**Background**

Several national purchasing bodies are tendering together for technical colleges, public laboratories and sheltered workshops. Their staff load machines and move labware by hand, side by side with students. They need a six-axis collaborative robot arm with a two-finger gripper, a depth camera and a hand-held teaching unit. Sites keep their arms for ten years or more and repair them with their own technicians. The framework covers 4,000 arms a year.

**Goals**

- Payload 5 kg including tooling; reach 850 mm from the base axis to the tool face.
- 180°/s on every axis; repeatability 0.1 mm.
- Each axis turns at least 300° to either side; the elbow at least 145°.
- Measures forces to 50 N and moments to 10 Nm at the tool.
- If power fails, the loaded arm at rest sinks no more than 30 mm at the tool face. A trapped person can be freed without power.
- One joint can be exchanged on site within an hour, with hand tools.
- Works cost at most €9,000, without gripper and camera.

**Constraints**

- Supply from the existing control box: 48 V DC, limited to 12 A; 200 W in a typical program.
- Indoor use with dust and splashes: IP54.
- Complete delivery, with tooling and teaching unit, at most 25 kg.
- Table: four M8 screws and two 8 mm dowels on a 132 mm circle.
- Tool face: ISO 9409-1-50-4-M6.
- The gripper takes 24 V, 1.5 A and a serial link through an eight-pin M8 plug. The first camera is 61 mm across and 26 mm thick, with its own cable to a computer; other sites will fit other cameras.
- Teaching unit: 12-inch touch screen and a two-channel emergency stop.

The maker has turning, milling, presses, sheet metal, welding, coating and board assembly, and regular suppliers of castings, forgings, extrusions, mouldings, rubber, springs, gears and bearings.

The designer's answer:

## What the arm must hold up

The worst static case is the arm stretched out level with the wrist turned outward. The tool face is then 425 + 392 + 141 = 958 mm from the shoulder axis, and 5 kg there takes 5 × 9.81 × 0.958 = 47 Nm. With the arm's own weight I estimate 114 Nm, to be confirmed on the first arm.

| Axis | Static need, estimated | Rated / peak |
|---|---|---|
| Base | none on a level table | 121 / 150 Nm |
| Shoulder | 114 Nm | 121 / 150 Nm |
| Elbow | 45 Nm | 121 / 150 Nm |
| Wrist 1 | 10.4 Nm | 14 / 28 Nm |
| Wrists 2, 3 | less than wrist 1 | 14 / 28 Nm |

## Joints and links

**1. Two joint sizes, three of each.** Six tailored joints would save some weight but multiply tools and spares. One size throughout fails. A large gear and motor weigh 2.03 kg against 0.56 kg, so three in the wrist add 4.4 kg at about 0.85 m, or 37 Nm, and the shoulder would need 151 Nm. Two sizes serve both the cost aim and the colleges' spares shelf.

**2. The links lie side by side.** With both tubes in one plane, the arm would meet itself early in the fold. The forearm therefore steps back 131.2 mm, which leaves 131.2 − 43 − 37.5 = 50.7 mm between the tubes. The elbow folds to ±165°, where wrist 1 meets the shoulder.

**3. Strain wave gears, 101:1.** A planetary gear with 3 arc minutes of play would let the tool move 0.84 mm at 958 mm, far over the 0.1 mm allowed. The strain wave gear has no such play and leaves its middle open for wires. At 180°/s the motor runs at 30 × 101 = 3,030 rpm. The large motor gives 1.6 Nm × 101 × 0.75 = 121 Nm. In the small joint the gear's 14 Nm is the limit. Crossed roller bearings in the gear units carry the links.

**4. Toothed couplings with V-clamps.** A ring of axial screws would hold, but the next housing blocks the driver. Here face teeth centre each coupling and carry its torque, and two clamp halves close it with two screws reached from the side. One tooth is left out, so it shuts in one position only. Large couplings should lift at about 610 Nm, the forearm's at 500 and the wrists' at 220 (estimates). The large brakes slip at 305 Nm at most and the small ones at 53.

**5. Drawn tubes with forged ends.** The upper tube is 86 × 3 mm and the forearm tube 75 × 2.5 mm, both in 6061. Each end is bonded over 20 mm and backed by two spring pins.

## Stopping, sensing and wiring

**6. A pin brake on the motor shaft.** A friction brake stops anywhere, but its coil must lift a spring strong enough to hold the joint. Here a solenoid lifts a small pin by 2.5 mm and holds it with 2 W. When power fails, the pin drops into the path of a four-toothed wheel. The joint moves at most 90°/101 = 0.89° first. Shoulder, elbow and wrist 1 together then let the tool face sink 0.0156 × (958 + 533 + 141) = 25 mm, before any slip. The wheel sits in a dry slip clutch, which spares the gear. With 280 N on two faces at 18 mm and a friction of 0.2 to 0.3, it slips at 205 to 305 Nm at the joint.

**7. Wires through the joints.** Slip rings would allow endless turning, which nobody asked for, and add wearing contacts in each joint. Loose PTFE wires twist inside hollow axles instead, of 16 mm bore in the large joints and 9.5 mm in the small. Power wires and a bus pair run from board to board. The 12 A limit sets the wires up to the elbow; fuses of 5 and 4 A allow thinner ones beyond.

**8. Closed joints without fans.** IP54 rules out open vents, and 200 W spread over the arm should allow it; the joints' temperatures are still to be worked out. Each drive board's power stage lies on a thermal pad on the die-cast bearing plate. An optical disc turns with the motor and a magnetic ring with the output, so the controller sees both sides of the gear. Lip seals, cap gaskets, slide rings, rubber bands and the covers over the brakes' release knobs close the joints.

**9. A force sensor as the tool flange's nose.** Motor currents include the gear's friction, which blurs small forces. A 7075 flexure with three gauged beams measures beside the tool. I estimate 40 millionths of strain at 50 N and 960 at 10 Nm.

**10. Tooling and pendant.** The camera's bracket is printed in nylon, because each site's camera needs another shape. The pendant is a moulded frame and back round a 12-inch display, with the stop button above the screen.

## Making 4,000 arms a year

- **Housings (24,000) and elbow piece:** A356, gravity die-cast. The room behind each rim is wider than its bore, which no slide can form, so a sand core forms it. Milling from solid needs no dies but wastes metal and hours at this number.
- **Bearing plates:** A380 die castings, with draft and machining stock.
- **Base, tube ends, output flanges, tool flange and clamps:** forged 6061-T6, then machined.
- **Tubes:** sawn from drawn stock and bored only at the laps.
- **Shafts and brake hubs:** turned C45. **Hollow axles, encoder hubs and gripper adapter:** turned 6061.
- **Flexure and tool plate:** turned from 7075 bar.
- **Star wheels, friction rings and rear plates:** stamped.
- **Caps and pendant shells:** moulded PC-ABS with drafted walls.
- **Slide rings:** turned PTFE. **Gaskets:** die-cut foam. **Bands:** moulded NBR.
- **Base cover:** laser-cut sheet. **Circuit boards:** FR4, assembled in-house.
- **Bought:** gear units, motors, bearings, seals, release covers, encoders, solenoids, gauges, connectors, display, switches, gripper, camera and fasteners.

## Building and repairing it

1. Bond the stator into its housing and the rotor to its shaft. Fit the bearings, wave spring and bearing plate.
2. From the output end fit the input seal, key, gear unit, circlip, outer seals, and the output flange with its axle.
3. From the cap end fit the brake clutch, drive board, encoders, solenoid and rear plate.
4. Bond and pin the tubes. Gauge and calibrate the tool flange.
5. Build up from the base. At each coupling thread the wires, mesh the teeth, close the clamp and stretch on the band.
6. With every joint at zero, tie and plug the wires, then close the caps and push a release cover into each.
7. Fit the camera, adapter and gripper.

To exchange a joint, open its cap and its neighbours', unplug the wires and release two clamps of two screws each.

## Check against the brief

- **Payload:** to be tested at the tool face, where the shoulder has only 7 Nm in hand. Missed at the fingertips with the wrist stretched out level. The tooling takes about 1.2 kg of the 5 kg. The other 3.8 kg at the fingertips, 168 mm beyond the tool face, take 37 N × 0.286 m = 10.7 Nm at wrist 1. I estimate 4 Nm more for tooling and wrist, which passes its 14 Nm rating, so loads held there must be lighter. I ask the buyer whether 3 kg in the fingers, with 8.4 + 4 = 12.4 Nm, will do in that pose; 3.8 kg needs a stronger gear in wrist 1, and so a third joint size, and also a stronger shoulder, which at 114 + 37 × 0.145 = 119 Nm has hardly any room for that gear's weight.
- **Reach:** met, √(817² + 233²) = 850 mm with the arm straight and the tool square to it; more with the wrist turned outward.
- **Speed and repeatability:** to be tested.
- **Travel:** met by the joints of the bare arm: ±360° for 300°, and ±165° for 145° at the elbow with the upper arm upright and the tool turned aside. Missed by the shoulder on a flat table, which stops it sooner. Missed with the camera fitted: its outside cable limits wrist 3 to half a turn and wrists 1 and 2 to a quarter, each way. I ask the buyer whether 300° on the bare joints is enough: the table stays in the shoulder's way, and a longer cable loop could snag.
- **Force sensing:** to be tested. Left free, the beams would carry an estimated 300 MPa at 28 Nm, so a wrist brake that holds to 53 Nm could bend them for good. At 300 × 53 / 28 = 568 MPa they could even break and drop the gripper. So the sensor's ring stops the tool plate, whose back lies 0.1 mm from it. I estimate that the plate tilts by 0.00014 rad per Nm. Its edge, 28.5 mm out, then meets the ring at 0.1 / (28.5 × 0.00014) = 25 Nm, well above the 10 Nm to be measured, with 268 MPa in the beams. From there the plate rocks on its edge, and each further Nm adds about 4.6 MPa: 268 + 28 × 4.6 = 397 MPa at 53 Nm, where 7075 yields at about 480. Over each beam the plate's relief cuts this edge away. Tilted toward a beam, the plate meets the ring only 25 mm out, at 0.1 / (25 × 0.00014) = 28.6 Nm, with 306 MPa, or at the same rate 306 + 24.4 × 4.6 = 418 MPa at 53 Nm. The stop is to be tested on the first flange.
- **Sinking:** probably missed. The geometry gives 26 mm at most, with wrist 2 moving too, but the clutch slips as it stops the fall. At the shoulder the arm gains 114 × 0.0156 = 1.8 J. At a friction of 0.2 the clutch has 205 − 114 = 91 Nm to spare and slips 1.8 / 91 = 0.02 rad, or 19 mm more at the tool face (9 mm at 0.3), less what the gear's friction absorbs. The star wheels need more teeth, for a shorter fall; the clutch's slip is then to be tested.
- **Freeing a person:** to be tested. With the brakes' release knobs under the caps, someone would have to push a brake through its slip torque, at the elbow with up to (305 + 45) / 0.533 = 657 N at the tool face to lift the loaded, outstretched forearm. So each knob stands about 5 mm or more out of its cap, under a red rubber cover that seals and guards it. One person pulls the cover off by hand, lifts the knob by 2.5 mm and keeps it there, while a helper holds the arm up. The spring resists with 1 N; if the arm's weight stays on the shoulder's pin, friction adds about 2 × 0.2 × 114 / 101 / 0.03 = 15 N. The cover stays clear of the pin, whose 0.6 N spring could fail against a seal's drag. A hard knock on the cover can push a lifted pin down, which stops that joint as a power failure does.
- **Joint exchange in an hour:** to be tested.
- **Supply and 200 W:** to be tested. Shoulder and elbow lifting the outstretched load together at full speed would take (114 + 45) × 3.14 / 0.75 = 666 W, over the 48 × 12 = 576 W allowed. The controller must slow such moves; that limit isn't in the model yet.
- **IP54:** to be tested.
- **Mass:** met, 21.1 kg of the 25 kg allowed.
- **Table, tool face, gripper plug, screen and two-channel stop:** met, with four 8.5 mm holes and two 8 mm dowel holes on 132 mm; four M6 on 50 mm; eight pins in M8 for 24 V, 1.5 A and RS-485; 12 inches; two NC contacts.
- **Cost:** not costed; suppliers' prices must be summed against the €9,000 before release. Two joint sizes, cast housings, stamped brake parts and moulded caps serve it.
- **Wire life:** to be tested. By estimate the sets through the shoulder and wrists 2 and 3 twist almost to their limit, so they are wearing parts, and the test must set when to replace them.
- **Ten years' use:** not shown for gears, bearings and seals; their life is to be worked out from a typical program's loads and speeds.

design.py (build123d, millimetres) builds the pieces and their assembly, and ends with product, the parts list, where each made piece names the folder of its shop programs. Its other words: bodies: what moves as one, the first standing still; joins: how the copies of a body hold; joints: a tree, each at 0 in the pose drawn; stops: copies that meet at the end of a range; loops: pins that close a linkage; couples: gears, screws, belts and cables; springs: their two ends; cables: drawn only; order: each copy with the way it comes from, and how far; show: about six seconds of the product at work; stands: false if it is held, hung or bolted down; mounted: what a wall, door or bench holds; beside: lies by the product; yearly: how many are made in a year; spec: the ratings, loads, sizes and flows of such a product; drives: what moves each axis; tools: tool points with their payload; harnesses: wires and cables with their ends, holds and runs, cut to length. Part 1 of 4:

FILE: design.py
"""Six-axis collaborative arm, 5 kg and 850 mm, with gripper, camera and teach pendant."""

from dataclasses import dataclass
from functools import cache
from math import acos, atan2, cos, degrees, radians, sin, sqrt, tan

from build123d import *


# ---------------------------------------------------------------- axes
SHOULDER_HEIGHT = 162.5
UPPER_ARM = 425
FOREARM = 392.25
ELBOW_STEP = 131.2  # the forearm steps back from the upper arm
WRIST_STEP = 126.7  # wrist 2 steps out again
TOOL_FACE = 99.6  # from the axis of wrist 2
AXES = ("base", "shoulder", "elbow", "wrist 1", "wrist 2", "wrist 3")
POSE = (-90, -55, -123, -92, 93, -5)  # the controller's angles; at zero the arm lies level along -X, and the tool faces -Y
SENSE = (1, 1, 1, -1, -1, -1)  # each axis's positive turn, about its module's Z
TRAVEL = (360, 360, 165, 360, 360, 360)  # each way; no module has an end stop, but at 165 the elbow has folded wrist 1 against the shoulder
FOLD_POSE = {"base": 90, "shoulder": -35, "wrist 2": -90, "wrist 3": 90}
SPEED = 180
RATIO = 101

# ---------------------------------------------------------------- fits and threads
EDGE = 0.3  # edge break
LEAD = 0.5  # lead-in chamfer
SLIP = 0.02  # off the radius of a pilot
SEAL_LEAD = (0.4, 0.7)  # 30 degree lead-in of a seal's seat or journal: wide, long
RETAINED = 0.01  # on the radius of a seat for retaining compound
BEARING_FIT = 0.005  # on the radius of a k5 seat
BOND = 0.03  # glue line
STOCK = 0.5  # machining stock on die castings
GRAVITY_STOCK = 1  # on gravity die castings
DRAFT_ANGLE = 1.2
DRAFT = tan(radians(DRAFT_ANGLE))
PITCH = {2: 0.4, 2.5: 0.45, 3: 0.5, 4: 0.7, 5: 0.8, 6: 1}
CLEAR = {2: 2.4, 2.5: 2.9, 3: 3.4, 4: 4.5, 5: 5.5, 6: 6.6}
CAP_HEAD = {2: (3.8, 1.5), 2.5: (4.5, 2), 3: (5.5, 2.5), 4: (7, 3), 5: (8.5, 4), 6: (10, 5)}  # ISO 4762: head, key
SUNK_HEAD = {3: (5.5, 1.65)}  # ISO 14581: across, high
SUNK_BELOW = 0.1
DOWEL = 3
DOWEL_SLOT = (0.02, 0.6)  # beside a pilot, a dowel stands in a radial slot that is so much wider and longer
PRINT_PLAY = 0.25  # on the radius of a printed seat
VEE = tan(radians(15))  # each flank of a clamp's 30 degree groove
CLAMP_PLAY = (0.25, 0.4, 1)  # beside a clamp; over the crests and roots of the flanges; between its halves
CLAMP_WINDOW = 5  # opens the thin wall between a screw's head and the vee for this length
TOOTH_FLANK = 30  # from the flange's face
TOOTH_PLAY = 0.2  # over the teeth's tips and between the faces, so that the flanks alone bear
BAND_GRIP = (0.3, 0.55)  # a flat ring is this much tighter and wider than its seat
CIRCLIP = {16: (15.2, 1, 2.2, 3.7), 22: (21, 1.2, 2.8, 4.2), 24: (22.9, 1.2, 3, 4.4), 30: (28.6, 1.5, 3.5, 5)}  # DIN 471, by shaft: groove, thick, back, lugs
GROOVE_PLAY = 0.1
KEY = (2, 8, 1, 1.1)  # DIN 6885 A: square, long; depth in the shaft and in the hub


@dataclass(frozen=True)
class Coupling:
    """A toothed rim below and a notched collar above, drawn together by a two-piece V-clamp under a rubber band. Radii; the band lies from z = 0 down."""
    neck: float
    outside: float  # over the band
    band: float  # width
    seat: float  # over the clamp
    bolt: float  # to the axes of the clamp's two screws
    crest: float  # of both flanges
    root: float
    bore: float
    flange: float  # from the band's middle to a flank, at the crest
    teeth: tuple  # count, height
    thread: int
    length: int
    ear: float  # from the clamp's split to a screw's head

    middle = property(lambda c: -c.band / 2)
    tips = property(lambda c: c.middle + c.teeth[1])
    face = property(lambda c: c.middle + TOOTH_PLAY)
    tooth_foot = property(lambda c: (c.teeth[1] + TOOTH_PLAY) / tan(radians(TOOTH_FLANK)))

    def flank(self, radius):
        return self.flange + VEE * (self.crest - radius)


# Two M4 at 3 Nm (M3: 1.3 Nm) pull with 3.7 kN (2.2) each, and the vee presses the teeth together with 27 kN (16).
# They lift at a bending moment of 610 Nm (forearm 500, wrists 220), and without any friction ride up at a torque of 700 Nm (570, 250).
WIDE = Coupling(neck=57, outside=57.5, band=12, seat=56.3, bolt=52, crest=48.4, root=45.4, bore=42.4, flange=2.6, teeth=(20, 1.2), thread=4, length=14, ear=6)
MIDDLE = Coupling(neck=48.5, outside=49, band=12, seat=47.8, bolt=43.4, crest=39.8, root=36.8, bore=33.8, flange=2.6, teeth=(18, 1.2), thread=4, length=14, ear=5)
NARROW = Coupling(neck=37.5, outside=38, band=8.5, seat=36.8, bolt=33.3, crest=30.4, root=28.2, bore=25.2, flange=1.9, teeth=(15, 0.9), thread=3, length=10, ear=4)

# ---------------------------------------------------------------- joint modules
# A module's Z is its axis, with the output below and the cap above; its side port points along X.
RIM_SLOPE = 19
CAP_SLOPE = 3
CAP_WALL = 2
CAP_LIP = (1.9, 2.2)  # stands out, high over the gasket
CAP_SKIRT = (2.3, 20, 0.2)  # the lip runs on over the housing's rim: how far on the axis, slope of its edge, play
CAP_LAND = 0.6  # of the housing's rim, on which the cap sits beside its gasket
CAP_HOLE = 4  # wider than the skirt's play, so that no side load reaches the standoffs
CAP_RECESS = 7.4
CAP_FILLET = 1  # inside, round each screw recess
CAP_RIBS = (0.6, ((4, 1.6, 47), (-12, 13, 43)))  # rib and pad on each flank of a small cap: stand out; middle, width and top of each
CAP_WASHER = (1, 0.2)  # seals a cap screw: thick, squeezed
GASKET = (2.5, 2, 0.5)  # closed-cell foam: wide, thick, squeezed
SLIDE_RING = 1.5
COLLAR = 2.5  # shoulder of the output flange
LIP = 1.5  # behind the rear motor bearing
BARREL_WALL = 3
NECK_WALL = 4
RIM_WEB = (4, 8)  # behind a cast or forged rim: thick at the bore and at the wall
SEAL_STOP = 1  # shoulder behind each lip seal
SEAL_TRACK = 2  # the output seal's journal runs on so far past its lip
TRACK_CASE = (52, 0.5)  # the input seal's track is induction hardened: HRC, depth before grinding
PORT_SCREW = (3, 4, 5.8, 0.4, 2.8)  # closes a port on each neck: thread, length, spot face and its depth, behind the band
SLOTS, POLES, SHOE, AIR_GAP, WINDING_GAP = 18, 16, 1.2, 0.5, 2.8  # of the motors
BOSS = 3.2  # radius round an M3 thread
LEAD_NOTCH = (9, 7)  # for the motor's leads
PLATE = 4
POST = 8  # bearing plate to board
TIE_POST = (1.8, 7)  # radius, height
COOLER = (7, 20, 96)  # block under the power stage: deep, long, angle
THERMAL_PAD, THERMAL_GAP = 1, 0.75
WAVE_HUB = 11  # length of the wave generator's hub
ROTOR_COLLAR = 1.1
AXLE_BUSH = (0.5, 4, 2)  # wall, length, rounded mouth
HUB_SCREW = (2, 2.5, 151)  # thread, length, angle
BOARD = 1.6
STANDOFF_AT = (60, 180, 300)
STANDOFF = (15, 10)  # under and over the rear plate
STANDOFF_STUD = 6
PLATE_PILOT = (4, 1.2, 0.6)  # on each board standoff, in a radial slot of the rear plate: across, high; the slot is so much longer
REAR_PLATE = 1.5
REAR_LOBE = 4.8
WIRE_GROMMET = (1.5, 1.2)  # lip, wall
STAR = (1.5, 4, 5)  # thick, teeth, tooth width
HUB_FLANGE = (0.3, 1.2)  # of the brake hub: above the plate, thick
HUB_FLAT = 0.8  # depth of its two flats
LINING = 0.8  # friction ring
BRAKE_AT = 140
BRAKE_SEAT = 1.8  # boss under the pin's collar
BRAKE_BUSH = (7, 5)  # outside, long
BRAKE_LIFT = 2.5  # the collar then clears the star wheel by 0.5
BRAKE_PIN = (4, 8.5, 6, 2, 5)  # tip, collar, plunger, tail, knob
BRAKE_KNOB = (19.5, 25.5)  # from, to, above the rear plate: it stands out through the cap's roof
RELEASE_COVER = (4.5, 3.6, 5.8, 10)  # over that knob: radii of its hole in the cap, its bore and its foot; its room above the roof, which clears the lifted knob
SOLENOID = (13, 14.5, 9)  # across, long, depth of its bore
SOLENOID_NOSE = (6, 0.5, 5.5, 7)  # thread, pitch, long, its hole in the rear plate
HEAD_AT = 240
HEAD = (18, 26, 10)  # read head: deep, wide, high
HEAD_SCREWS = (12, 10.5)  # behind its nose, to each side
DISC = (0.6, 5.2)  # thick, above the board
RING = (4.6, 3)  # output encoder ring: wide, high
RING_GAP, RING_SHIFT = 0.5, 0.9  # to its head, set with a feeler gauge; it slides this far each way on the axle
SENSOR = (10, 13, 3.2, 4)  # each of the output encoder's two heads: deep, wide, high, its screw to one side


@dataclass(frozen=True)
class Size:
    """One of the two joint sizes. Radii and heights in the module."""
    name: str
    coupling: Coupling
    barrel: float
    output: float  # the output flange's shoulder, below the port's axis
    port: float  # the port's face
    rim: float  # where the cap's sloping rim crosses the axis
    cap: tuple  # height, radius there, edge radius
    gear: tuple  # radius, rigid ring's radius, teeth's radius
    gear_z: tuple  # rigid ring's face, bearing's face, brim's back
    gear_screws: tuple  # into the housing: count, radius
    ring_screws: tuple  # into the rigid ring: count, radius
    gear_screw_lengths: tuple
    seal: tuple  # journal radius, width
    input_seal: tuple  # outside diameter, width
    v_ring: tuple  # wall, fitted height
    flange_plate: float
    floor: float
    stator: tuple  # radius, bore radius, end turns
    stack: tuple  # from, to
    top: float  # of the motor barrel
    bosses: tuple  # radius, angle
    bearing: tuple  # bore, outside, width, inner ring: diameters
    shaft: tuple  # radii: bore, end seats, rotor seat
    axle: tuple  # radii: bore, outside, interference in the flange
    board: tuple  # radius, flat on the port's side
    posts: float
    brake: float
    clutch: float  # radius of the friction rings
    disc_spring: tuple  # thick, fitted height, free height
    disc: float
    bundle: float  # radius of the room for the wires beside the board
    grip: tuple  # the grommet on the wires through the axle: radius of its bore, height of its stem
    wire_hole: float  # in the rear plate; the plugs pass it

    end = property(lambda s: SLIDE_RING - s.output)
    floor_top = property(lambda s: s.gear_z[2] + s.floor)
    front_bearing = property(lambda s: s.gear_z[2] + s.input_seal[1] + SEAL_STOP + 0.3)
    input_seat = property(lambda s: s.input_seal[0] / 2)
    datum = property(lambda s: s.input_seat - SEAL_STOP)
    output_seat = property(lambda s: s.gear[0] + SEAL_STOP)
    wave_z = property(lambda s: s.gear_z[0] + s.v_ring[1] + GROOVE_PLAY + CIRCLIP[2 * s.shaft[1]][1])
    yoke = property(lambda s: 0.88 * s.stator[0])
    tooth = property(lambda s: 0.18 * s.stator[1])
    plate_top = property(lambda s: s.top + PLATE)
    spring_z = property(lambda s: s.plate_top - LIP - 1)
    rear_bearing = property(lambda s: s.spring_z - s.bearing[2])
    star_z = property(lambda s: s.plate_top + sum(HUB_FLANGE) + LINING)
    clutch_top = property(lambda s: s.star_z + STAR[0] + LINING)
    clip_z = property(lambda s: s.clutch_top + s.disc_spring[1])
    pin_z = property(lambda s: s.plate_top + BRAKE_SEAT)
    axle_seat = property(lambda s: s.axle[1] - 0.3)
    board_z = property(lambda s: s.plate_top + POST)
    board_top = property(lambda s: s.board_z + BOARD)
    disc_z = property(lambda s: s.board_top + DISC[1])
    rear_z = property(lambda s: s.board_top + STANDOFF[0])
    ring_z = property(lambda s: s.rear_z - SENSOR[2] - RING[1] - RING_GAP)
    cap_seat = property(lambda s: s.rear_z + REAR_PLATE + STANDOFF[1])
    seal_z = property(lambda s: COLLAR + 0.5 - s.output)
    seal_top = property(lambda s: s.seal_z + s.seal[1])
    flange_z = property(lambda s: s.gear_z[0] - s.flange_plate)
    grease_z = property(lambda s: s.gear_z[1] - 3)
    sleeve = property(lambda s: s.shaft[1] + 3)
    disc_seat = property(lambda s: s.shaft[1] + 1)
    head_nose = property(lambda s: s.disc - 4)
    sensor_x = property(lambda s: -s.axle[1] - 1 - SENSOR[0] / 2)
    cooler_r = property(lambda s: s.posts - 2)
    tie_x = property(lambda s: s.board[1] - TIE_POST[0] - 0.3)


LARGE = Size("Large", WIDE, barrel=58, output=63.4, port=74.4, rim=41.5, cap=(66.5, 55, 5),
             gear=(55, 42.5, 32), gear_z=(-59, -49, -25), gear_screws=(12, 51), ring_screws=(16, 38.5), gear_screw_lengths=(30, 14), seal=(51, 4), input_seal=(32, 4), v_ring=(4, 6), flange_plate=6,
             floor=6.5, stator=(42.5, 26.5, 5), stack=(-10.5, 9.5), top=16, bosses=(46.5, 30), bearing=(25, 37, 7, 28.8),
             shaft=(10, 12, 15), axle=(8, 9.5, 0.03), board=(51, 46), posts=46, brake=33, clutch=21, disc_spring=(0.6, 1.1, 1.6), disc=25, bundle=2.7, grip=(1.8, 11), wire_hole=6.5)
SMALL = Size("Small", NARROW, barrel=38.5, output=46.7, port=53, rim=28, cap=(57.5, 35.5, 7),
             gear=(35, 25, 18), gear_z=(-42.5, -34.5, -19), gear_screws=(8, 32), ring_screws=(8, 22), gear_screw_lengths=(20, 10), seal=(32, 3), input_seal=(23, 3), v_ring=(3, 4.5), flange_plate=4.5,
             floor=5, stator=(25, 15, 3.5), stack=(-8, 5), top=9, bosses=(28.5, 22.5), bearing=(17, 26, 5, 19.9),
             shaft=(6.5, 8, 10.5), axle=(4.75, 6, 0.02), board=(33.5, 30.5), posts=28.5, brake=23, clutch=14.5, disc_spring=(0.35, 0.55, 0.85), disc=15, bundle=2, grip=(1.3, 7.5), wire_hole=4.5)
SIZES = (LARGE, LARGE, LARGE, SMALL, SMALL, SMALL)
LONG_PORT = WRIST_STEP - SMALL.output  # wrist 2

# Sockets on the drive boards: x, y, angle of the row
SOCKETS = {
    LARGE: {"axle power": (38, 6, 90), "port power": (38, -6, 90), "axle bus": (29, -19, 90), "port bus": (38, -19, 90),
            "motor": (35, 21, 90), "brake": (-41, 14, 90), "output encoder": (-36, -14, 90), "motor encoder": (3, -36, 90), "fused power": (30.5, 6, 90)},
    SMALL: {"axle power": (24, 4.7, 90), "port power": (24, -5.9, 90), "axle bus": (18.3, -14.5, 90), "port bus": (25.2, -13.8, 90),
            "motor": (22.5, 14, 90), "brake": (-27, 9, 90), "output encoder": (-26.5, -8.7, 90), "motor encoder": (6.5, -26, 90)},
}

# ---------------------------------------------------------------- base, tubes, elbow
BASE = (74.5, 16, 50)  # radius, height of the foot, bore radius
BASE_HEIGHT = SHOULDER_HEIGHT - LARGE.output
BASE_BOLTS = (66, 8.5, 20, 16.5)  # radius, hole, seat height, scallop
BASE_DOWELS = (8, 10)
COVER = (60, 2, 55)  # radius, thick, screw radius
COVER_SEAL = (2, 1.5)  # O-ring: cord, depth of its rebate
SOCKET = (20, 1.5, 45, 63, 36)  # arm socket: thread, pitch, height, seat, spot face for a 24 mm box spanner
SOCKET_PINS, SOCKET_BAR = 5.5, 42
EARTH_AT = (0, 25)  # on the cover
UPPER_TUBE = (43, 3)
FORE_TUBE = (37.5, 2.5)
UPPER_FLARE = (11, 29)  # straight, in all
FORE_FLARE = (9, 25)
WRIST_END = 5
TUBE_LAP = 20
TUBE_SKIM, TUBE_BOND = 0.3, 0.05  # bored off the drawn wall at each lap; glue line
TUBE_PIN = (4, 6, 8, (90, 270))  # spring pin: across, long, from the seam, angles
TUBE_PIN_HOLE = 4.4  # in the tube: it takes up the scatter of both drilling jigs, and the epoxy fills it
ELBOW_PORTS = (ELBOW_STEP - LARGE.output, 70)  # to the elbow's output, to the forearm
ELBOW_WALL = 4
ELBOW_STRAIGHT = 11.5  # behind each port
ELBOW_FULL = 2.7  # of its back: 2 would be an ellipse

# ---------------------------------------------------------------- tool flange and tooling
# Tool face to ISO 9409-1-50-4-M6; its Z points out of the face, its X to the dowel and the connector.
TOOL_SPIGOT = (31.5, 6.5)
TOOL_RECESS = (15.75, 6.2)
TOOL_SCREWS = 25
TOOL_DOWEL = 6
TOOL_LENGTH = TOOL_FACE - SMALL.output
TOOL_ROOM = (29.5, 41)  # open toward the force sensor, which carries the tool board: radius, its end behind the tool face
TOOL_THREAD = (9.5, 11.1)  # tapped and drilled depth of the four M6
# The force sensor is the flange's nose: the tool plate is screwed to a hub, which hangs in a ring on three beams with strain gauges.
FORCE_SENSOR = (17.5, TOOL_ROOM[0], 2)  # from the tool face to the ring's back, its pilot's radius and length
FORCE_SCREWS = (6, 33.6, 25, 5, 6)  # M3, through the flange's wall from under its clamp: count, radius, long, engaged, counterbore; the ring's dowel is on X
FORCE_SLIP = 0.05  # off the radius of the ring's pilot, so that the flange never strains the ring
FORCE_GAP = 0.3  # between the tool plate and the ring
FORCE_STOP = 0.1  # from the plate's back to the ring, which stops its tilt before the beams yield
FORCE_SEAL = (29, 1.5, 1.25, 31.1)  # O-ring behind the plate's rim: radius of the plate's neck, cord, fitted height, radius of its rebate
FORCE_HUB = (4, 4)  # the plate's pilot in the hub: radius, long
FORCE_DOWEL = (8, 12.5)  # long; radius of the one in the hub
BEAM = (5, 6, 26)  # wide, thick, radius of its outer end
BEAMS_AT, LOBES_AT = (0, 120, 240), (60, 180, 300)
LOBE = (10, 19.5, 4, 12)  # of the hub: wide; its screw's radius, thread and length
FLEXURE_SLOT = 3
PLATE_PAD = (23, 0.5, 20, 36)  # on which the plate bears: radius; depth, width and angle of its relief over each beam
GAUGE = (14, 4.4, 0.4, 18)  # long, wide, thick under its coat, radius of its middle
RECESS_PLUG = (4.5, 1, 4, 5, 0.35)  # closes the leak test hole: radius and height of its head, the hole, its length and squeeze in it
TOOL_FLAT = (35.5, 15, 32)  # from the axis, wide, behind the face
TOOL_SOCKET = (8, 0.5, 6)  # thread, pitch, long
TOOL_BOARD = (28, 22, 6)  # radius, standoffs' radius and length
TOOL_POSTS = (30, 150, 270)  # on the ring's side of the slots
TOOL_SOCKETS = {"wrist": (7, 16, 0), "tool": (12, -13, 0), "force": (-8, -8.5, 0)}
TOOL_BOARD_HOLE = 7  # the gauges' leads pass it
TOOL_TIE = (-10, 10, 3, 3)  # a bridge in the board for a cable tie: x, y, its two holes, each from the middle
TOOL_NETS = ("AI2", "AI3", "DI1", "DI0", "+24V", "DO1", "DO0", "GND")  # pins 1 to 8 of the M8 connector; 1 and 2 also serve as RS-485
BUS_NETS = ("BUS_A", "BUS_B")
HEAD_NETS = ("GND", "ENC_I", "ENC_A", "+3V3", "ENC_B")
GAUGE_NETS = [("+3V3", f"BEAM_{k}L", f"BEAM_{k}R", "GND") for k in (1, 2, 3)]  # a half bridge along each edge of a beam
BRACKET_PLATE = 3.5  # between the tool face and the adapter
BRACKET_RIM = 3  # reaches back over the tool face's spigot
BRACKET = (60, 4.5, 3)  # arm: wide, wall, corner
BRACKET_CHEEK = (28, 62, 20, 8)  # a rib along each side: its start and the start of its taper from the axis; below the tool face there, and at its end
BRACKET_LUG = (28, 13)  # for the camera's screws: wide, below the tool face
ADAPTER = 16
GRIPPER_SCREWS = (31, (22, 158, 202, 338))
CAMERA = (30.5, 26, 126, 2)  # radius, high, from the tool's axis, below the tool face
CAMERA_SCREWS = (9, 8.5)  # to each side, below the tool face
STRAP = (38, 20, 1.5)  # round the bracket's root: from the axis, wide, thick
STRAP_TAIL = ((-24, 7), (0, 14))  # its free end rises against the flange: across the arm and behind the tool face, at its bend and its tip
TIE = (3.6, 1.1)  # wide, thick
FLANGE_TIE = (-39.5, 290)  # height, the cable's angle
CAMERA_GRIP = 338  # the camera's cable passes under the same tie at this angle
GRIPPER_TIE = (52.5, 235)
GRIPPER_WAIST = (39.7, 31.2)  # under that tie: radius, flats
TIE_TAIL = 36
UPPER_TIE = (118, 112)
FORE_TIE = (315, 55)
DRESS = 7  # the camera's cable in its spiral wrap
GRIPPER_CABLE = CAMERA_CABLE = 5
GRIPPER_LEAD = (115, 13)  # angle, height
TOOL_PLUG = (5.5, 22, 16)  # angled: radius, height of its bend, length of its neck
# Finger linkage, across and along the gripper
KNUCKLE = (30.6, 54.9)
KNEE = (62.1, 50.8)
INNER_PIVOT = (12.7, 61.4)
LINK = (37.6, 43)
FINGER = (42.5, 149, 37.5, 22)  # half the stroke, tip, pad length and width
FINGER_SCREWS = (5, 0.6, (126, 140))  # heads on a fingertip's back: across, proud, heights
FINGER_PIN = (5, 28, 36)  # across; long in the outer and in the inner link
FINGER_PLAY = 0.1  # round a pin, and beside a link
KNEE_FORK = (11, 12)  # the knuckle's tongue in the outer link: thick, reach
KNEE_STOP = (3, 27, 8.5)  # a pin of the outer link in a curved slot of the tongue: across, long, from the knee
KNEE_SPRING = (1, 3.5, 3.75, 1.1, 16)  # wire, mean radius, turns, pitch, legs
KNEE_TRAVEL = 25
GRIP_TRAVEL = 46
GRIP_WRAP = (15, 35)  # round a cup: the knuckles' angle as the inner links meet it, and with the knees fully open
GRIP_RATIO = 40

# ---------------------------------------------------------------- pendant
# Its X runs along the screen, its Y toward the stop button.
PENDANT = (304, 226, 18)  # long, wide, corner
PENDANT_BROW = (70, 15)  # half the straight part of its upper edge, fall to the corners
PENDANT_Z = (11, 28, 42)  # back, parting, face
PENDANT_GRIP = (215, 199, 35, 4.5, 12)  # the hump that it lies on, out under the stop button: long, wide, corner, middle, slope
PENDANT_SEAL = (1.5, 1)  # foam strip: square, depth of its rebate
PENDANT_WALL = 2.5
PENDANT_FILLET = 1.5  # in the hollow corners of the hump
GATE_POCKET = (18, 1.4, 0.8)  # in the back's rim, for what is left of the frame's gate: long, wide, deep
PENDANT_AT = (-303, 40, -92)
SCREEN = (258, 162, -9)  # window, and its middle
DISPLAY = (268, 172, 9)
DISPLAY_TAPE = (5, 0.6)  # holds and seals the display, and lets the plastic frame grow over its glass: wide, thick
DISPLAY_PAD = (2, 0.6)  # foam: thick, squeezed
DISPLAY_SOCKET, LINK_SOCKET = (75, 0), (45, -35)  # supply and video link
STOP_AT = (-30, 92)
POWER_AT = (22, 92)
FREEDRIVE_AT = (-127, 35)  # on the back, under the holding hand
PENDANT_SCREWS = [(x, y) for x in (-141, 141) for y in (-98, 0, 84)]
DISPLAY_POSTS = [(x, SCREEN[2] + y) for x in (-120, 120) for y in (-74, 74)]
PENDANT_BOARD = (80, 50, 9)  # long, wide, height
PENDANT_POSTS = [(x, y) for x in (-35, 35) for y in (-20, 20)]
PENDANT_SOCKETS = {"cable": (0, -18, 0), "stop": (-18, 18, 0), "button": (18, 18, 0), "display": (33, 0, 90), "freedrive": (-33, 0, 90)}
STOP_NETS = ("STOP_A1", "STOP_A2", "STOP_B1", "STOP_B2")
PENDANT_NETS = {"cable": ("+12V", "GND", *STOP_NETS, "POWER_ON", "FREEDRIVE"), "stop": STOP_NETS, "button": ("POWER_ON", "GND"), "display": ("+12V_LCD", "GND"), "freedrive": ("FREEDRIVE", "GND")}
GROMMET = (4.5, 22.5, 6.5)
CORD_GRIP = (-101.5, 8, 0.6, 5)  # saddle clamp: place, screws to each side, squeeze on the cable, high
JACKET = 18  # the cable's jacket reaches this far past the clamp
STOP_BUTTON = (16, 16, 8, 14.5, 11, 3)  # thread, collar's radius and height, knob's radius and height, stroke
POWER_BUTTON = (12, 8, 1.5, 6.5, 1.5, 1)
BUTTON_DEPTH = 19


# ================================================================ sketch and feature helpers
def polar(radius, angle, *z):
    return (radius * cos(radians(angle)), radius * sin(radians(angle)), *z)


def corners(points):
    """A closed outline as (start, end, centre or None). A third number on a point rounds that corner, or chamfers it if negative."""
    nodes = []
    for before, point, after in zip(points[-1:] + points[:-1], points, points[1:] + points[:1]):
        here = Vector(*point[:2])
        if len(point) == 2:
            nodes.append((here, None))
            continue
        back, on = (Vector(*before[:2]) - here).normalized(), (Vector(*after[:2]) - here).normalized()
        half = acos(back.dot(on)) / 2
        reach = point[2] / tan(half) if point[2] > 0 else -point[2]
        centre = here + (back + on).normalized() * (point[2] / sin(half)) if point[2] > 0 else None
        nodes += [(here + back * reach, centre), (here + on * reach, None)]
    return [(a, b, centre) for (a, centre), (b, _) in zip(nodes, nodes[1:] + nodes[:1]) if (b - a).length > 1e-6]


def outline(points, plane=Plane.XY):
    with BuildSketch(plane) as sketch:
        with BuildLine():
            for a, b, centre in corners(points):
                if centre is None:
                    Line(a, b)
                else:
                    ThreePointArc(a, centre + ((a + b) / 2 - centre).normalized() * (a - centre).length, b)
        make_face()
    return sketch.sketch


def turned(points, mode=Mode.ADD, at=Location()):
    """Revolves a half section of (radius, height) about the Z of a place."""
    add(at * revolve(outline(points, Plane.XZ), Axis.Z, mode=Mode.PRIVATE), mode=mode)


def ring(inside, outside, low, high):
    return [(inside, low), (outside, low), (outside, high), (inside, high)]


def slab(points, low, high, mode=Mode.ADD, plane=Plane.XY):
    extrude(outline(points, plane.offset(low)), high - low, dir=plane.z_dir, mode=mode)


def place(origin, z_dir, x_dir=None):
    return Location(Plane(origin=origin, x_dir=x_dir, z_dir=z_dir))


def facing(points, z, way=1):
    """Places on a face square to Z; their Z points out of the face."""
    return [place((x, y, z), (0, 0, way), (1, 0, 0)) for x, y in points]


def circle_of(count, radius, start=0.5):
    return [polar(radius, (k + start) * 360 / count) for k in range(count)]


def radial(radius, angle, z):
    return place(polar(radius, angle, z), polar(1, angle, 0), (0, 0, 1))


def holes(places, steps):
    """Holes against the Z of each place; steps are (diameter, depth) from the mouth inward."""
    section = [(0, -steps[0][1]), *((d / 2, -depth) for d, depth in steps)]
    cutter = revolve(outline(section + [(0, section[-1][1])] * (steps[-1][0] > 0), Plane.XZ), Axis.Z, mode=Mode.PRIVATE)
    add([at * cutter for at in places], mode=Mode.SUBTRACT)


def plain(d, depth, above=0.5):
    return [(d, -above), (d, depth)]


def drilled(d, depth):
    return [(d, -0.5), (d, depth), (0, depth + 0.18 * d)]


def tapped(d, depth):
    """A blind thread, drilled three pitches deeper."""
    return [*plain(d, depth), (d - PITCH[d], depth), *drilled(d - PITCH[d], depth + 3 * PITCH[d])[1:]]


def reamed(d, depth):
    """Blind, and drilled a little deeper."""
    return [*plain(d, depth), (d - 0.2, depth), *drilled(d - 0.2, depth + 1)[1:]]


def dowel_slot(point, d, low, high):
    """For a dowel that stands on X."""
    with BuildSketch(Plane((*point, low))) as slot:
        SlotOverall(d + DOWEL_SLOT[1], d + DOWEL_SLOT[0])
    extrude(slot.sketch, high - low, mode=Mode.SUBTRACT)


def sunk_mouth(d):
    return d + 2 * (SUNK_HEAD[d][1] + SUNK_BELOW)


def sunk(d, depth):
    mouth = sunk_mouth(d)
    return [(mouth + 1, -0.5), (CLEAR[d], (mouth - CLEAR[d]) / 2), (CLEAR[d], depth)]


def port_hole(c, above=1):
    """Spot-faced, tapped, and drilled on through the neck behind a coupling."""
    d, length, spot_face, *_ = PORT_SCREW
    return [*plain(spot_face, 0, above), *plain(d, length + 1, 0), *plain(d - PITCH[d], c.neck - c.bore + 2, -length - 1)]


def posts(points, radius, low, high, mode=Mode.ADD, draft=DRAFT):
    """Drafted round bosses that have this radius at their free end, which is at high."""
    for x, y in points:
        turned([(0, low), (radius + draft * abs(high - low), low), (radius, high), (0, high)], mode, Pos(x, y))


def sloped(height, angle):
    return Plane((0, 0, height), (cos(radians(angle)), 0, sin(radians(angle))), (-sin(radians(angle)), 0, cos(radians(angle))))


# ================================================================ couplings
def tooth_angles(c):
    """The tooth on X and its notch are left out, so that a coupling shuts in one position only."""
    return [k * 360 / c.teeth[0] for k in range(1, c.teeth[0])]


def teeth(c):
    """Pointed ridges along the radius: they centre the coupling and carry its torque."""
    wide = c.tooth_foot + 1 / tan(radians(TOOTH_FLANK))
    ridge = extrude(outline([(-wide, c.middle - 1), (wide, c.middle - 1), (0, c.tips + TOOTH_PLAY)], Plane.YZ.offset(c.bore - 2)), c.crest - c.bore + 4, dir=(1, 0, 0), mode=Mode.PRIVATE)
    return [Rot(Z=angle) * ridge for angle in tooth_angles(c)]


def rim_section(c, z, up=1):
    """A rim's part of a half section, from its shoulder round to its bore, before groove and teeth are cut."""
    return [(c.crest, z - up * c.band), (c.crest, z + up * c.tips), (c.bore, z + up * c.tips)]


def collar_section(c, z=0):
    """A collar's part of a half section, from its bore round to the shoulder at z, before groove and notches are cut."""
    return [(c.bore, z + c.face, -EDGE), (c.crest, z + c.face, -EDGE), (c.crest, z)]


def clamp_groove(c, side):
    """Behind the flange of a collar (side 1) or a rim (-1)."""
    far, shoulder = c.crest + 1, c.middle + side * c.band / 2
    return [(c.root, shoulder), (c.root, c.middle + side * c.flank(c.root)), (far, c.middle + side * c.flank(far)), (far, shoulder)]


def cast_boss(c, at):
    """Leaves the end of a neck as a shoulder and a boss for the rim, with their stock."""
    boss, high, shoulder = c.crest + GRAVITY_STOCK, c.tips + GRAVITY_STOCK, GRAVITY_STOCK - c.band
    turned([(0, high), (boss, high), (boss + 0.3, shoulder, 1.5), (c.neck + 0.3, shoulder), (c.neck + 0.3, 3), (0, 3)], Mode.SUBTRACT, at)


def core_waist(c, at):
    """Narrows a sand core where it runs out through a rim."""
    bore = c.bore - GRAVITY_STOCK
    turned([(bore, 11), (bore, -c.band - RIM_WEB[0], 2), (c.neck - 1, -c.band - RIM_WEB[1]), (c.neck - 1, 11)], Mode.SUBTRACT, at)


def turn_rim(c, at):
    """Takes the stock off a cast rim."""
    turned([(0, -c.band), (c.bore - 2, -c.band), (c.bore, 2 - c.band), *rim_section(c, 0)[::-1], (c.neck + 0.3, -c.band), (c.neck + 0.3, 3), (0, 3)], Mode.SUBTRACT, at)


def cut_rim(c, at):
    turned(clamp_groove(c, -1), Mode.SUBTRACT, at)
    gaps = revolve(outline(ring(c.bore - 1, c.crest + 1, c.middle, c.tips + 1), Plane.XZ), Axis.Z, mode=Mode.PRIVATE).cut(*teeth(c))
    add(at * gaps, mode=Mode.SUBTRACT)


def cut_collar(c, at=Location()):
    turned(clamp_groove(c, 1), Mode.SUBTRACT, at)
    add([at * tooth for tooth in teeth(c)], mode=Mode.SUBTRACT)


def clamp_section(c):
    """About the band's middle."""
    half, bore = c.band / 2 - CLAMP_PLAY[0], c.root + CLAMP_PLAY[1]
    return ring(bore, c.seat, -half, half)


def clamp_vee(c):
    floor = c.crest + CLAMP_PLAY[1]
    return [(c.root, -c.flank(c.root)), (floor, -c.flank(floor)), (floor, c.flank(floor)), (c.root, c.flank(c.root))]


def clamp_screw(c):
    return place((c.bolt, c.ear, 0), (0, 1, 0), (1, 0, 0))


def clamp_thread(c):
    """Its mouth, and its depth."""
    return place((-c.bolt, CLAMP_PLAY[2] / 2, 0), (0, -1, 0), (1, 0, 0)), c.length - c.ear + 1


def clamp_slot(c):
    """For a screw's head: wide, and how far it runs from the seat until it has left the ring."""
    across = CAP_HEAD[c.thread][0] + 0.3
    return across, sqrt(c.seat**2 - (c.bolt - across / 2) ** 2) - c.ear + 0.5


def clamp_window(c):
    """Seen along X."""
    half = CLEAR[c.thread] / 2
    return [(y, z, (c.thread - 1) / 2) for y, z in ring(c.ear, c.ear + CLAMP_WINDOW, -half, half)]


def clamp_places(c):
    return [Pos(Z=c.middle), Pos(Z=c.middle) * Rot(Z=180)]


def make_clamp(c):
    """One of two like halves: a screw passes one end, and the other half's screw goes into the other."""
    (across, run), (mouth, deep) = clamp_slot(c), clamp_thread(c)
    with BuildPart() as half:
        turned(clamp_section(c))
        turned(clamp_vee(c), Mode.SUBTRACT)
        split(bisect_by=Plane.ZX.offset(CLAMP_PLAY[2] / 2), keep=Keep.TOP)
        with BuildSketch(clamp_screw(c)):
            SlotCenterPoint((across, 0), (0, 0), across)
        extrude(amount=run, mode=Mode.SUBTRACT)
        slab(clamp_window(c), c.root, c.bolt, Mode.SUBTRACT, Plane.YZ)
        holes([clamp_screw(c)], plain(CLEAR[c.thread], c.ear))
        holes([mouth], tapped(c.thread, deep))
    return half.part


def flat_ring_section(c):
    bore, top = c.seat - BAND_GRIP[0], BAND_GRIP[1]
    return [(bore, -c.band), (c.outside, -c.band, 0.5), (c.outside, top, 0.5), (bore, top)]


def make_flat_ring(c):
    with BuildPart() as band:
        turned(flat_ring_section(c))
    return band.part


# ================================================================ housings
def port_place(port):
    return place((port, 0, 0), (1, 0, 0), (0, 0, 1))


def boss_points(s):
    radius, angle = s.bosses
    return [polar(radius, a) for a in (angle, 180 - angle, 180 + angle, -angle)]


def gear_points(s):
    """The gear's screws, half a step from the bosses."""
    count, radius = s.gear_screws
    return circle_of(count, radius, s.bosses[1] * count / 360 + 0.5)


def neck(s):
    """The saddle that flows from the side port into the barrel: wide on the flanks, tight in the crotches."""
    r, count = s.coupling.neck, 36
    turns = [radians(90 + k * 360 / count) for k in range(count)]

    def point(a, t):
        y, z = r * cos(a), r * sin(a)
        seam = Vector(sqrt(s.barrel**2 - y * y), y, z)
        around = atan2(y, seam.X) + radians(14) * cos(a)
        foot = Vector((s.barrel - 0.2) * cos(around), (s.barrel - 0.2) * sin(around), z + s.barrel * sin(a) * (0.05 + 0.27 * cos(a) ** 2))
        return Vector(s.port - s.coupling.band - 0.5, y, z) * (1 - t) ** 2 + seam * (2 * t * (1 - t)) + foot * t**2

    def loop(points):
        return Wire([Edge.make_spline(points, periodic=True, parameters=list(range(count + 1)))])

    sections = [loop([point(a, k / 5) for a in turns]) for k in range(6)]
    root = loop([Vector(0, r / 2 * cos(a), r / 2 * sin(a)) for a in turns])
    return sections, root


@cache
def housing_skin(s, port):
    sections, root = neck(s)
    mouth = sections[0].moved(Pos(port - s.port + s.coupling.band + 1))
    faces = [Face(mouth), *Shell.make_loft([mouth, sections[0]], True).faces(), *Shell.make_loft(sections).faces(), *Shell.make_loft([sections[-1], root], True).faces(), Face(root)]
    with BuildPart() as skin:
        turned(ring(0, s.barrel, s.end - GRAVITY_STOCK, 2 * s.rim), at=Rot(Z=180))
        add(Solid(Shell(faces)))
        cast_boss(s.coupling, port_place(port))
        split(bisect_by=sloped(s.rim, RIM_SLOPE), keep=Keep.BOTTOM)
    return skin.part


@cache
def gear_room(s):
    """As cast, from the output end."""
    mouth, low, high = s.gear[0] - GRAVITY_STOCK, s.end - GRAVITY_STOCK - 1, s.gear_z[2] - GRAVITY_STOCK
    with BuildPart() as room:
        turned([(0, low), (mouth, low), (mouth - DRAFT * (high - low), high, 1), (0, high)], at=Rot(Z=180))
    return room.part


@cache
def motor_room(s):
    """As cast, from the cap's end: in and round the motor barrel, whose bosses carry the bearing plate."""
    high, floor, hub_top = 2 * s.rim, s.floor_top, s.front_bearing + s.bearing[2]
    seat, lip, bore, under = (size - GRAVITY_STOCK for size in (s.bearing[1] / 2, s.datum, s.stator[0], s.gear_z[2]))
    wall, shell, ledge, top = s.stator[0] + BARREL_WALL, s.barrel - 4.2, s.front_bearing + GRAVITY_STOCK, s.top + GRAVITY_STOCK
    lean = DRAFT * (top - floor)
    with BuildPart() as room:
        turned([(0, under), (lip - 0.2, under), (lip, ledge), (seat - 0.2, ledge), (seat, hub_top),
                (seat + 3.3, hub_top), (seat + 4.3, floor), (bore - lean, floor, 1), (bore, top), (wall, top), (wall + lean, floor, 1), (shell, floor, 1),
                (shell + DRAFT * (high - floor), high), (0, high)], at=Rot(Z=180))
        posts(boss_points(s), BOSS, floor - 1, top, Mode.SUBTRACT)
        wide, deep = LEAD_NOTCH
        slab([(-wide / 2, s.top - deep, 2), (wide / 2, s.top - deep, 2), (wide / 2 + 0.5, top + 1), (-wide / 2 - 0.5, top + 1)], bore - 2, wall + 1, plane=Plane.YZ)
    return room.part


@cache
def port_room(s, port):
    """Formed by a sand core: it widens behind the rim, ends on the gear's wall, and opens into the room round the motor."""
    with BuildPart() as room:
        turned(ring(0, s.coupling.neck - NECK_WALL, 0, port + 10), at=port_place(0))
        core_waist(s.coupling, port_place(port))
        turned([(0, -s.barrel), (s.barrel - 0.1, -s.barrel), (s.barrel - 0.1, s.floor_top - 1), (s.barrel - 4.6, s.floor_top + 2), (s.barrel - 4.6, s.barrel), (0, s.barrel)], Mode.SUBTRACT, Rot(Z=180))
    return room.part


def housing_casting(s, port):
    with BuildPart() as casting:
        add(housing_skin(s, port))
        for room in (gear_room(s), motor_room(s), port_room(s, port)):
            add(room, mode=Mode.SUBTRACT)
    return casting.part


def grease_port(s):
    return radial(s.barrel, 180, s.grease_z)


def neck_port(s, port):
    return Pos(port - s.coupling.band - PORT_SCREW[4], 0, s.coupling.neck - PORT_SCREW[3])


def seal_seat(radius, mouth, stop):
    """Part of a half section: the lead-in, the bore and the start of the shoulder that a seal is pressed against."""
    return [(radius + SEAL_LEAD[0], mouth), (radius, mouth + SEAL_LEAD[1]), (radius, stop)]


def make_housing(s, port):
    casting = housing_casting(s, port)
    with BuildPart() as housing:
        add(casting)
        # seat of the gear and its seal
        turned([(0, s.end - 2), (s.barrel + 0.3, s.end - 2), (s.barrel + 0.3, s.end), *seal_seat(s.output_seat, s.end, s.seal_top),
                (s.gear[0], s.seal_top, -EDGE), (s.gear[0], s.gear_z[2]), (0, s.gear_z[2])], Mode.SUBTRACT)
        holes(facing(gear_points(s), s.gear_z[2], -1), plain(s.coupling.thread, s.floor + 2))
        # the input seal's seat; the bore of its shoulder, made with the gear's, is the datum for the seats on the other side
        stop = s.gear_z[2] + s.input_seal[1]
        turned([(0, s.gear_z[2]), *seal_seat(s.input_seat, s.gear_z[2], stop), (s.datum, stop), (s.datum, s.front_bearing + 1), (0, s.front_bearing + 1)], Mode.SUBTRACT)
        # seats of the front bearing, the stator and the bearing plate
        reach, seat = s.bosses[0] + BOSS + 0.5, s.bearing[1] / 2 + RETAINED
        turned([(0, s.front_bearing), (seat, s.front_bearing), (seat, s.stack[0]), (s.stator[0] + BOND, s.stack[0]), (s.stator[0] + BOND, s.top, -LEAD),
                (reach, s.top), (reach, s.top + 2), (0, s.top + 2)], Mode.SUBTRACT)
        holes(facing(boss_points(s), s.top), tapped(3, 7))
        holes([grease_port(s)], plain(3, 5))
        holes([neck_port(s, port)], port_hole(s.coupling, 10))
        turn_rim(s.coupling, port_place(port))
        cut_rim(s.coupling, port_place(port))
    return housing.part


# ================================================================ caps
def post_points(s):
    return [polar(s.posts, a) for a in STANDOFF_AT]


def cap_rim(s):
    return sloped(s.rim, RIM_SLOPE).offset(GASKET[1] - GASKET[2])


@cache
def cap_body(s, wall):
    """The cap's outside, or with a wall the room in it; both run on below the rim."""
    height, radius, edge = s.cap
    low = s.rim - (s.barrel + 4) * tan(radians(RIM_SLOPE)) - 2
    with BuildPart() as body:
        lean = (s.barrel + 0.6 - radius) / (height - low)
        turned([(0, low), (s.barrel + 0.6 - wall, low), (radius - wall - 8 * lean, height + 8), (0, height + 8)], at=Rot(Z=180))
        split(bisect_by=sloped(height - wall, CAP_SLOPE), keep=Keep.BOTTOM)
        fillet(body.faces().sort_by(Axis.Z)[-1].edges(), edge - wall)
        half, floor = CAP_RECESS / 2 + wall, s.cap_seat + CAP_WALL - wall
        for angle in STANDOFF_AT:  # screw recesses, open to the side
            with BuildSketch(Plane(polar(s.posts + 10, angle, floor), polar(1, angle, 0), (0, 0, 1))):
                SlotCenterToCenter(20, 2 * half)
            extrude(amount=18, taper=-3, mode=Mode.SUBTRACT)
        if wall > 0:
            sides = [edge for face in body.faces() if abs(face.bounding_box().min.Z - floor) < 0.01 for edge in face.edges()]
            fillet([edge for edge in sides if sides.count(edge) == 1 and edge.center().Z > floor + 0.1], CAP_FILLET)
    return body.part


def cap_ribs(s):
    proud, ribs = CAP_RIBS
    skin = cap_body(s, -proud)
    with BuildPart() as raised:
        for x, wide, top in ribs:
            foot = wide / 2 + DRAFT * top
            slab([(x - foot, 0), (x + foot, 0), (x + wide / 2, top, 0.7), (x - wide / 2, top, 0.7)], -2 * s.barrel, 2 * s.barrel, plane=Plane.XZ)
        add(skin, mode=Mode.INTERSECT)
    return raised.part.solids()


def cap_edge(s):
    return sloped(s.rim - CAP_SKIRT[0], CAP_SKIRT[1])


def rim_ellipse(radius):
    """Half axes of a circle round the barrel, on the sloping rim."""
    return radius / cos(radians(RIM_SLOPE)), radius


@cache
def cap_socket(s):
    """The room in the cap's lip for the housing's rim and the gasket."""
    skirt, land, high = s.barrel + CAP_SKIRT[2], s.barrel - CAP_LAND, (GASKET[1] - GASKET[2]) / cos(radians(RIM_SLOPE))
    with BuildPart() as room:
        for steps in (((skirt + 6 * DRAFT, -6), (skirt, 0)), ((land + 0.05, -1), (land - 0.1, high))):
            for radius, z in steps:
                with BuildSketch(sloped(s.rim + z, RIM_SLOPE)):
                    Ellipse(*rim_ellipse(radius))
            loft(ruled=True)
    return room.part


def make_cap(s):
    outside, room = [cap_body(s, 0), *(cap_ribs(s) if s is SMALL else [])], [cap_body(s, CAP_WALL), cap_socket(s)]
    with BuildPart() as cap:
        for z in (-6, 6):
            with BuildSketch(sloped(s.rim + z, RIM_SLOPE)):
                Ellipse(*rim_ellipse(s.barrel + CAP_LIP[0] - DRAFT * z))
        loft(ruled=True)
        split(bisect_by=cap_rim(s).offset(CAP_LIP[1]), keep=Keep.BOTTOM)
        add(outside)
        split(bisect_by=cap_edge(s), keep=Keep.TOP)
        for hollow in room:
            add(hollow, mode=Mode.SUBTRACT)
        holes(facing(post_points(s), s.cap_seat + CAP_WALL), plain(CAP_HOLE, CAP_WALL + 0.5))
        holes(facing([polar(s.brake, BRAKE_AT)], s.cap[0]), plain(2 * RELEASE_COVER[0], 5))
    return cap.part


def release_place(s):
    """On the cap's sloping roof, over the brake pin."""
    x, y = polar(s.brake, BRAKE_AT)
    return Location(sloped(s.cap[0], CAP_SLOPE)) * Pos(x / cos(radians(CAP_SLOPE)), y)


def make_release_cover():
    """It grips the cap's roof, and pulls off by hand."""
    hole, bore, foot, room = RELEASE_COVER
    under = 0.2 - CAP_WALL
    return make_round([(bore, -3), (hole + 0.5, -3, -0.6), (hole + 0.5, under), (hole, under), (hole, 0), (foot, 0), (foot, 1.2, 0.5), (bore + 1.3, 1.2),
                       (bore + 1.3, room + 1.2, 1.2), (0, room + 1.2), (0, room), (bore, room)])


def gasket_ellipses(s):
    """Half axes of the outer and the inner edge."""
    long, short = rim_ellipse(s.barrel - CAP_LAND - 0.15)
    return (long, short), (long - GASKET[0], short - GASKET[0])


def make_gasket(s):
    outer, inner = gasket_ellipses(s)
    with BuildPart() as gasket:
        with BuildSketch():
            Ellipse(*outer)
            Ellipse(*inner, mode=Mode.SUBTRACT)
        extrude(amount=GASKET[1])
    return gasket.part


# ================================================================ inside a joint: made pieces
def output_flange_section(s):
    shoulder, collar, top = -s.output, s.gear[0] - 0.3, s.seal_top + SEAL_TRACK
    bore, (wide, long) = s.axle_seat, SEAL_LEAD
    return [*collar_section(s.coupling, shoulder), (collar, shoulder), (collar, shoulder + COLLAR, -EDGE), (s.seal[0], shoulder + COLLAR), (s.seal[0], top - long), (s.seal[0] - wide, top),
            (s.gear[1] + SLIP, top, -EDGE), (s.gear[1] + SLIP, s.gear_z[0]), (bore, s.gear_z[0]), (bore, s.flange_z, -EDGE), (s.coupling.bore, s.flange_z)]


def flange_screws(s):
    return facing(circle_of(*s.ring_screws, 0), s.flange_z, -1)


def make_output_flange(s):
    with BuildPart() as flange:
        turned(output_flange_section(s))
        holes(flange_screws(s), plain(CLEAR[s.coupling.thread], s.flange_plate + 0.5))
        cut_collar(s.coupling, Pos(Z=-s.output))
    return flange.part


def axle_section(s):
    """The wires cross the joint in it, and it brings the output's angle back to the board."""
    bore, outside, tight = s.axle
    seat, step, top = s.axle_seat, s.ring_z - RING_SHIFT, s.ring_z + RING[1] + RING_SHIFT
    return [(bore, s.flange_z, -EDGE), (seat + tight, s.flange_z, -EDGE), (seat + tight, s.gear_z[0]), (outside, s.gear_z[0]), (outside, step), (seat, step), (seat, top, -EDGE), (bore, top, -EDGE)]


def shaft_seats(s):
    """Radii of the ground seats: both ends, the input seal's track, the bearings."""
    return s.shaft[1] - SLIP / 2, s.bearing[0] / 2 - SLIP, s.bearing[0] / 2 + BEARING_FIT


def seal_ramp(s):
    """The input seal's lip climbs this 30 degree cone onto its track; the wave generator's hub then seats on it."""
    (end, track, _), cam = shaft_seats(s), s.wave_z + WAVE_HUB
    return [(end, cam - (track - end) * sqrt(3)), (track, cam)]


def hard_track(s):
    """Hardened for the input seal's width to each side of its lip: from, to. Keyways and groove stay soft."""
    lip, wide = s.gear_z[2], s.input_seal[1]
    return lip - wide, lip + wide


def shaft_section(s):
    (bore, _, rotor), (end, track, seat), shoulder = s.shaft, shaft_seats(s), s.bearing[3] / 2 - 0.2
    low, front, top = s.gear_z[0] + 1, s.front_bearing + s.bearing[2], s.disc_z - 1
    return [(bore, low, -EDGE), (end, low, -LEAD), *seal_ramp(s), (track, s.front_bearing - 0.5), (seat, s.front_bearing), (seat, front), (shoulder, front),
            (shoulder, s.stack[0] - ROTOR_COLLAR), (rotor + 1.2, s.stack[0] - ROTOR_COLLAR, -EDGE), (rotor + 1.2, s.stack[0]), (rotor - BOND, s.stack[0]), (rotor - BOND, s.stack[1] - 0.5, -EDGE),
            (shoulder, s.stack[1] - 0.5), (shoulder, s.rear_bearing), (seat, s.rear_bearing), (seat, s.spring_z - 0.7), (end, s.spring_z - 0.2), (end, top, -LEAD), (bore, top, -EDGE)]


def shaft_groove(s):
    """For the circlip under the wave generator: radius, from, to."""
    groove, thick, *_ = CIRCLIP[2 * s.shaft[1]]
    return groove / 2, s.wave_z - thick, s.wave_z + GROOVE_PLAY

def hub_groove(s):
    """For the circlip over the clutch spring."""
    groove, thick, *_ = CIRCLIP[2 * s.sleeve]
    return groove / 2, s.clip_z - GROOVE_PLAY, s.clip_z + thick


def key_places(s):
    """On the floors of the shaft's keyways, for the wave generator and the brake hub."""
    return [radial(s.shaft[1] - KEY[2], 0, z) for z in (s.wave_z + WAVE_HUB / 2, s.plate_top + 3)]


def cut_keyway(s, low, high):
    half, reach = KEY[0] / 2 + SLIP / 2, s.shaft[1] + KEY[3]
    slab([(0, -half), (reach, -half), (reach, half), (0, half)], low, high, Mode.SUBTRACT)


def brake_hub_section(s):
    """It carries the slip clutch, and lies between the rear bearing and the encoder hub."""
    nose, low, seat, top = s.bearing[3] / 2 - 0.2, s.plate_top + HUB_FLANGE[0], s.star_z - LINING, s.board_top + 0.1
    return [(s.shaft[1], s.spring_z, -EDGE), (nose, s.spring_z), (nose, low), (s.clutch, low), (s.clutch, seat), (s.sleeve, seat), (s.sleeve, top, -EDGE), (s.shaft[1], top)]


def encoder_hub_section(s):
    """It sits on the shaft's end, which sets the disc's height, and lifts off with the disc to free the board."""
    low, outside, pilot, top = s.board_top + 0.2, s.shaft[1] + HUB_SCREW[1], s.disc_seat, s.disc_z + 1.5
    return [(s.shaft[1], low, -EDGE), (outside, low, -EDGE), (outside, s.disc_z), (pilot, s.disc_z), (pilot, top, -EDGE), (s.shaft[0], top), (s.shaft[0], s.disc_z - 1), (s.shaft[1], s.disc_z - 1)]


def hub_screw(s):
    return radial(s.shaft[1] + HUB_SCREW[1] - SLIP / 2, HUB_SCREW[2], s.board_top + 2.4)


def slide_ring_section(s):
    """The flat ring presses it toward the housing."""
    low, high = 0.25 - s.output, s.end - 0.05
    return [(s.gear[0] - 0.25, low), (s.coupling.outside, low), (s.coupling.outside, high, -EDGE), (s.gear[0] - 0.25, high)]


def make_round(section):
    with BuildPart() as piece:
        turned(section)
    return piece.part


def make_axle(s):
    return make_round(axle_section(s))


def make_shaft(s):
    groove, low, high = shaft_groove(s)
    with BuildPart() as shaft:
        turned(shaft_section(s))
        turned(ring(groove, s.sleeve, low, high), Mode.SUBTRACT)
        with BuildSketch(*key_places(s)):
            SlotOverall(KEY[1], KEY[0])
        extrude(amount=KEY[0], mode=Mode.SUBTRACT)
    return shaft.part


def make_brake_hub(s):
    groove, low, high = hub_groove(s)
    with BuildPart() as hub:
        turned(brake_hub_section(s))
        turned(ring(groove, s.clutch, low, high), Mode.SUBTRACT)
        with BuildSketch(Plane.XY.offset(s.star_z - LINING)):  # two flats drive the friction rings
            with Locations((0, s.sleeve), (0, -s.sleeve)):
                Rectangle(2 * s.sleeve, 2 * HUB_FLAT)
        extrude(amount=POST + BOARD, mode=Mode.SUBTRACT)
        cut_keyway(s, s.spring_z, s.board_top)
    return hub.part


def friction_ring_hole(s):
    """Radius, and half the width over its flats."""
    return s.sleeve + 0.1, s.sleeve - HUB_FLAT + 0.05


def make_friction_ring(s):
    radius, half = friction_ring_hole(s)
    with BuildPart() as lining:
        with BuildSketch():
            Circle(s.clutch)
        extrude(amount=LINING)
        with BuildSketch():
            Circle(radius)
            Rectangle(2 * s.clutch, 2 * half, mode=Mode.INTERSECT)
        extrude(amount=LINING, mode=Mode.SUBTRACT)
    return lining.part


def make_encoder_hub(s):
    with BuildPart() as hub:
        turned(encoder_hub_section(s))
        holes([hub_screw(s)], plain(HUB_SCREW[0], HUB_SCREW[1] + 0.5))
    return hub.part


def make_slide_ring(s):
    return make_round(slide_ring_section(s))


def head_place(s):
    return Rot(Z=HEAD_AT) * Pos(s.head_nose, 0, s.board_top)


def head_points(s):
    return [tuple((head_place(s) * Pos(HEAD_SCREWS[0], side * HEAD_SCREWS[1])).position)[:2] for side in (-1, 1)]


def cooler_plane(s, z):
    return Plane(polar(s.cooler_r, COOLER[2], z), polar(1, COOLER[2], 0), (0, 0, 1))


def plate_radius(s):
    return s.bosses[0] + BOSS + 1


@cache
def bearing_plate_casting(s):
    under, top, edge = s.top - STOCK, s.plate_top, plate_radius(s)
    seat, pilot, lip = s.bearing[1] / 2, s.stator[0], s.bearing[1] / 2 - 2
    with BuildPart() as plate:
        turned([(lip - 0.1, top), (lip, top - LIP - STOCK), (seat - 0.6, top - LIP - STOCK), (seat - 0.3, s.rear_bearing), (seat + 2, s.rear_bearing), (seat + 2.3, s.top + 0.5, 0.8),
                (pilot - 2.2, s.top + 0.5, 0.8), (pilot - 2, s.top - 2), (pilot + 0.4, s.top - 2), (pilot + 0.5, under), (edge, under), (edge - 0.2, top)])
        split(bisect_by=Plane((s.board[1], 0, under), z_dir=(1, 0, 0.04)), keep=Keep.BOTTOM)
        half = LEAD_NOTCH[0] / 2
        slab([(-half - 1, s.top - 3), (half + 1, s.top - 3), (half, s.top), (-half, s.top)], pilot - 3, edge, Mode.SUBTRACT, Plane.YZ)
        posts(post_points(s), BOSS + 0.2, top - 1, s.board_z + STOCK, draft=2 * DRAFT)
        posts(head_points(s), BOSS - 0.5, top - 1, s.board_z + STOCK, draft=2 * DRAFT)
        posts([polar(s.brake, BRAKE_AT)], BRAKE_BUSH[0] / 2 + 2.5, top - 1, s.pin_z)
        posts([(s.tie_x, 0)], TIE_POST[0] - 0.1, top - 1, top + TIE_POST[1])
        with BuildSketch(cooler_plane(s, top)):
            RectangleRounded(COOLER[0] - 1, COOLER[1], 2)
        extrude(amount=POST - THERMAL_GAP + STOCK, taper=2)
    return plate.part


def make_bearing_plate(s):
    casting = bearing_plate_casting(s)
    with BuildPart() as plate:
        add(casting)
        turned([(s.stator[0], s.top - 3), (s.barrel, s.top - 3), (s.barrel, s.top), (s.stator[0], s.top)], Mode.SUBTRACT)  # pilot and face
        turned(ring(0, s.bearing[1] / 2, s.rear_bearing - 1, s.plate_top - LIP), Mode.SUBTRACT)
        turned(ring(0, s.barrel, s.board_z, s.board_z + 2), Mode.SUBTRACT)
        with BuildSketch(cooler_plane(s, s.board_z - THERMAL_GAP)):
            Rectangle(*COOLER[:2])
        extrude(amount=2, mode=Mode.SUBTRACT)
        holes(facing(boss_points(s), s.plate_top), plain(CLEAR[3], PLATE + 1))
        holes(facing(post_points(s), s.board_z), tapped(3, 6))
        holes(facing(head_points(s), s.board_z), tapped(2.5, 6))
        holes(facing([polar(s.brake, BRAKE_AT)], s.pin_z), plain(BRAKE_BUSH[0], PLATE + BRAKE_SEAT + 2))
    return plate.part


def star_points(s):
    """Its teeth pass the brake pin's thin tip, and strike its collar."""
    teeth, half = STAR[1], STAR[2] / 2
    tip = s.brake - BRAKE_PIN[0] / 2 - 0.5
    points = []
    for k in range(teeth):
        turn = Rot(Z=BRAKE_AT + (k + 0.5) * 360 / teeth)
        points += [(*tuple((turn * Pos(x, y)).position)[:2], r) for x, y, r in ((s.clutch, -half, 1.5), (tip, -half, 0.8), (tip, half, 0.8), (s.clutch, half, 1.5), (s.clutch, s.clutch, s.clutch - half - 2))]
    return points


def star_bore(s):
    return s.sleeve + 0.1


def make_star_wheel(s):
    with BuildPart() as star:
        slab(star_points(s), 0, STAR[0])
        Hole(star_bore(s))
    return star.part


def rear_plate_points(s):
    """A shield over the encoder disc, with an arm to each standoff and one to the solenoid; the sockets stay free."""
    hub, points = s.disc, []
    for angle, reach in sorted([*((a, s.posts) for a in STANDOFF_AT), (BRAKE_AT, s.brake)]):
        turn = Rot(Z=angle)
        half = SOLENOID[0] / 2 if angle == BRAKE_AT else REAR_LOBE
        arm = [(hub, -half, 1), (reach + half, -half, half - 0.8), (reach + half, half, half - 0.8), (hub, half, 1)]
        if angle == BRAKE_AT:  # it shares its root with the next arm
            arm[3] = (hub + 4, half, 1)
        if angle == STANDOFF_AT[1]:
            arm[0] = (hub + 4, -REAR_LOBE, 1)
            arm[3:] = [(hub + 4, REAR_LOBE, 1), (*polar(hub + 4, 32), 4), (*polar(hub + 2, 70), 8)]
        points += [(*tuple((turn * Pos(x, y)).position)[:2], r) for x, y, r in arm]
    return points + [(*polar(hub + 3, side * 28), 5) for side in (-1, 1)]


def sensor_points(s):
    return [(side * s.sensor_x, side * SENSOR[3]) for side in (-1, 1)]


def pilot_slots(s):
    """Three radial slots centre and clock the rear plate on its standoffs: the ends of each, and their width."""
    across, _, longer = PLATE_PILOT
    return [[polar(s.posts + side * longer / 2, angle) for side in (-1, 1)] for angle in STANDOFF_AT], across + 2 * SLIP
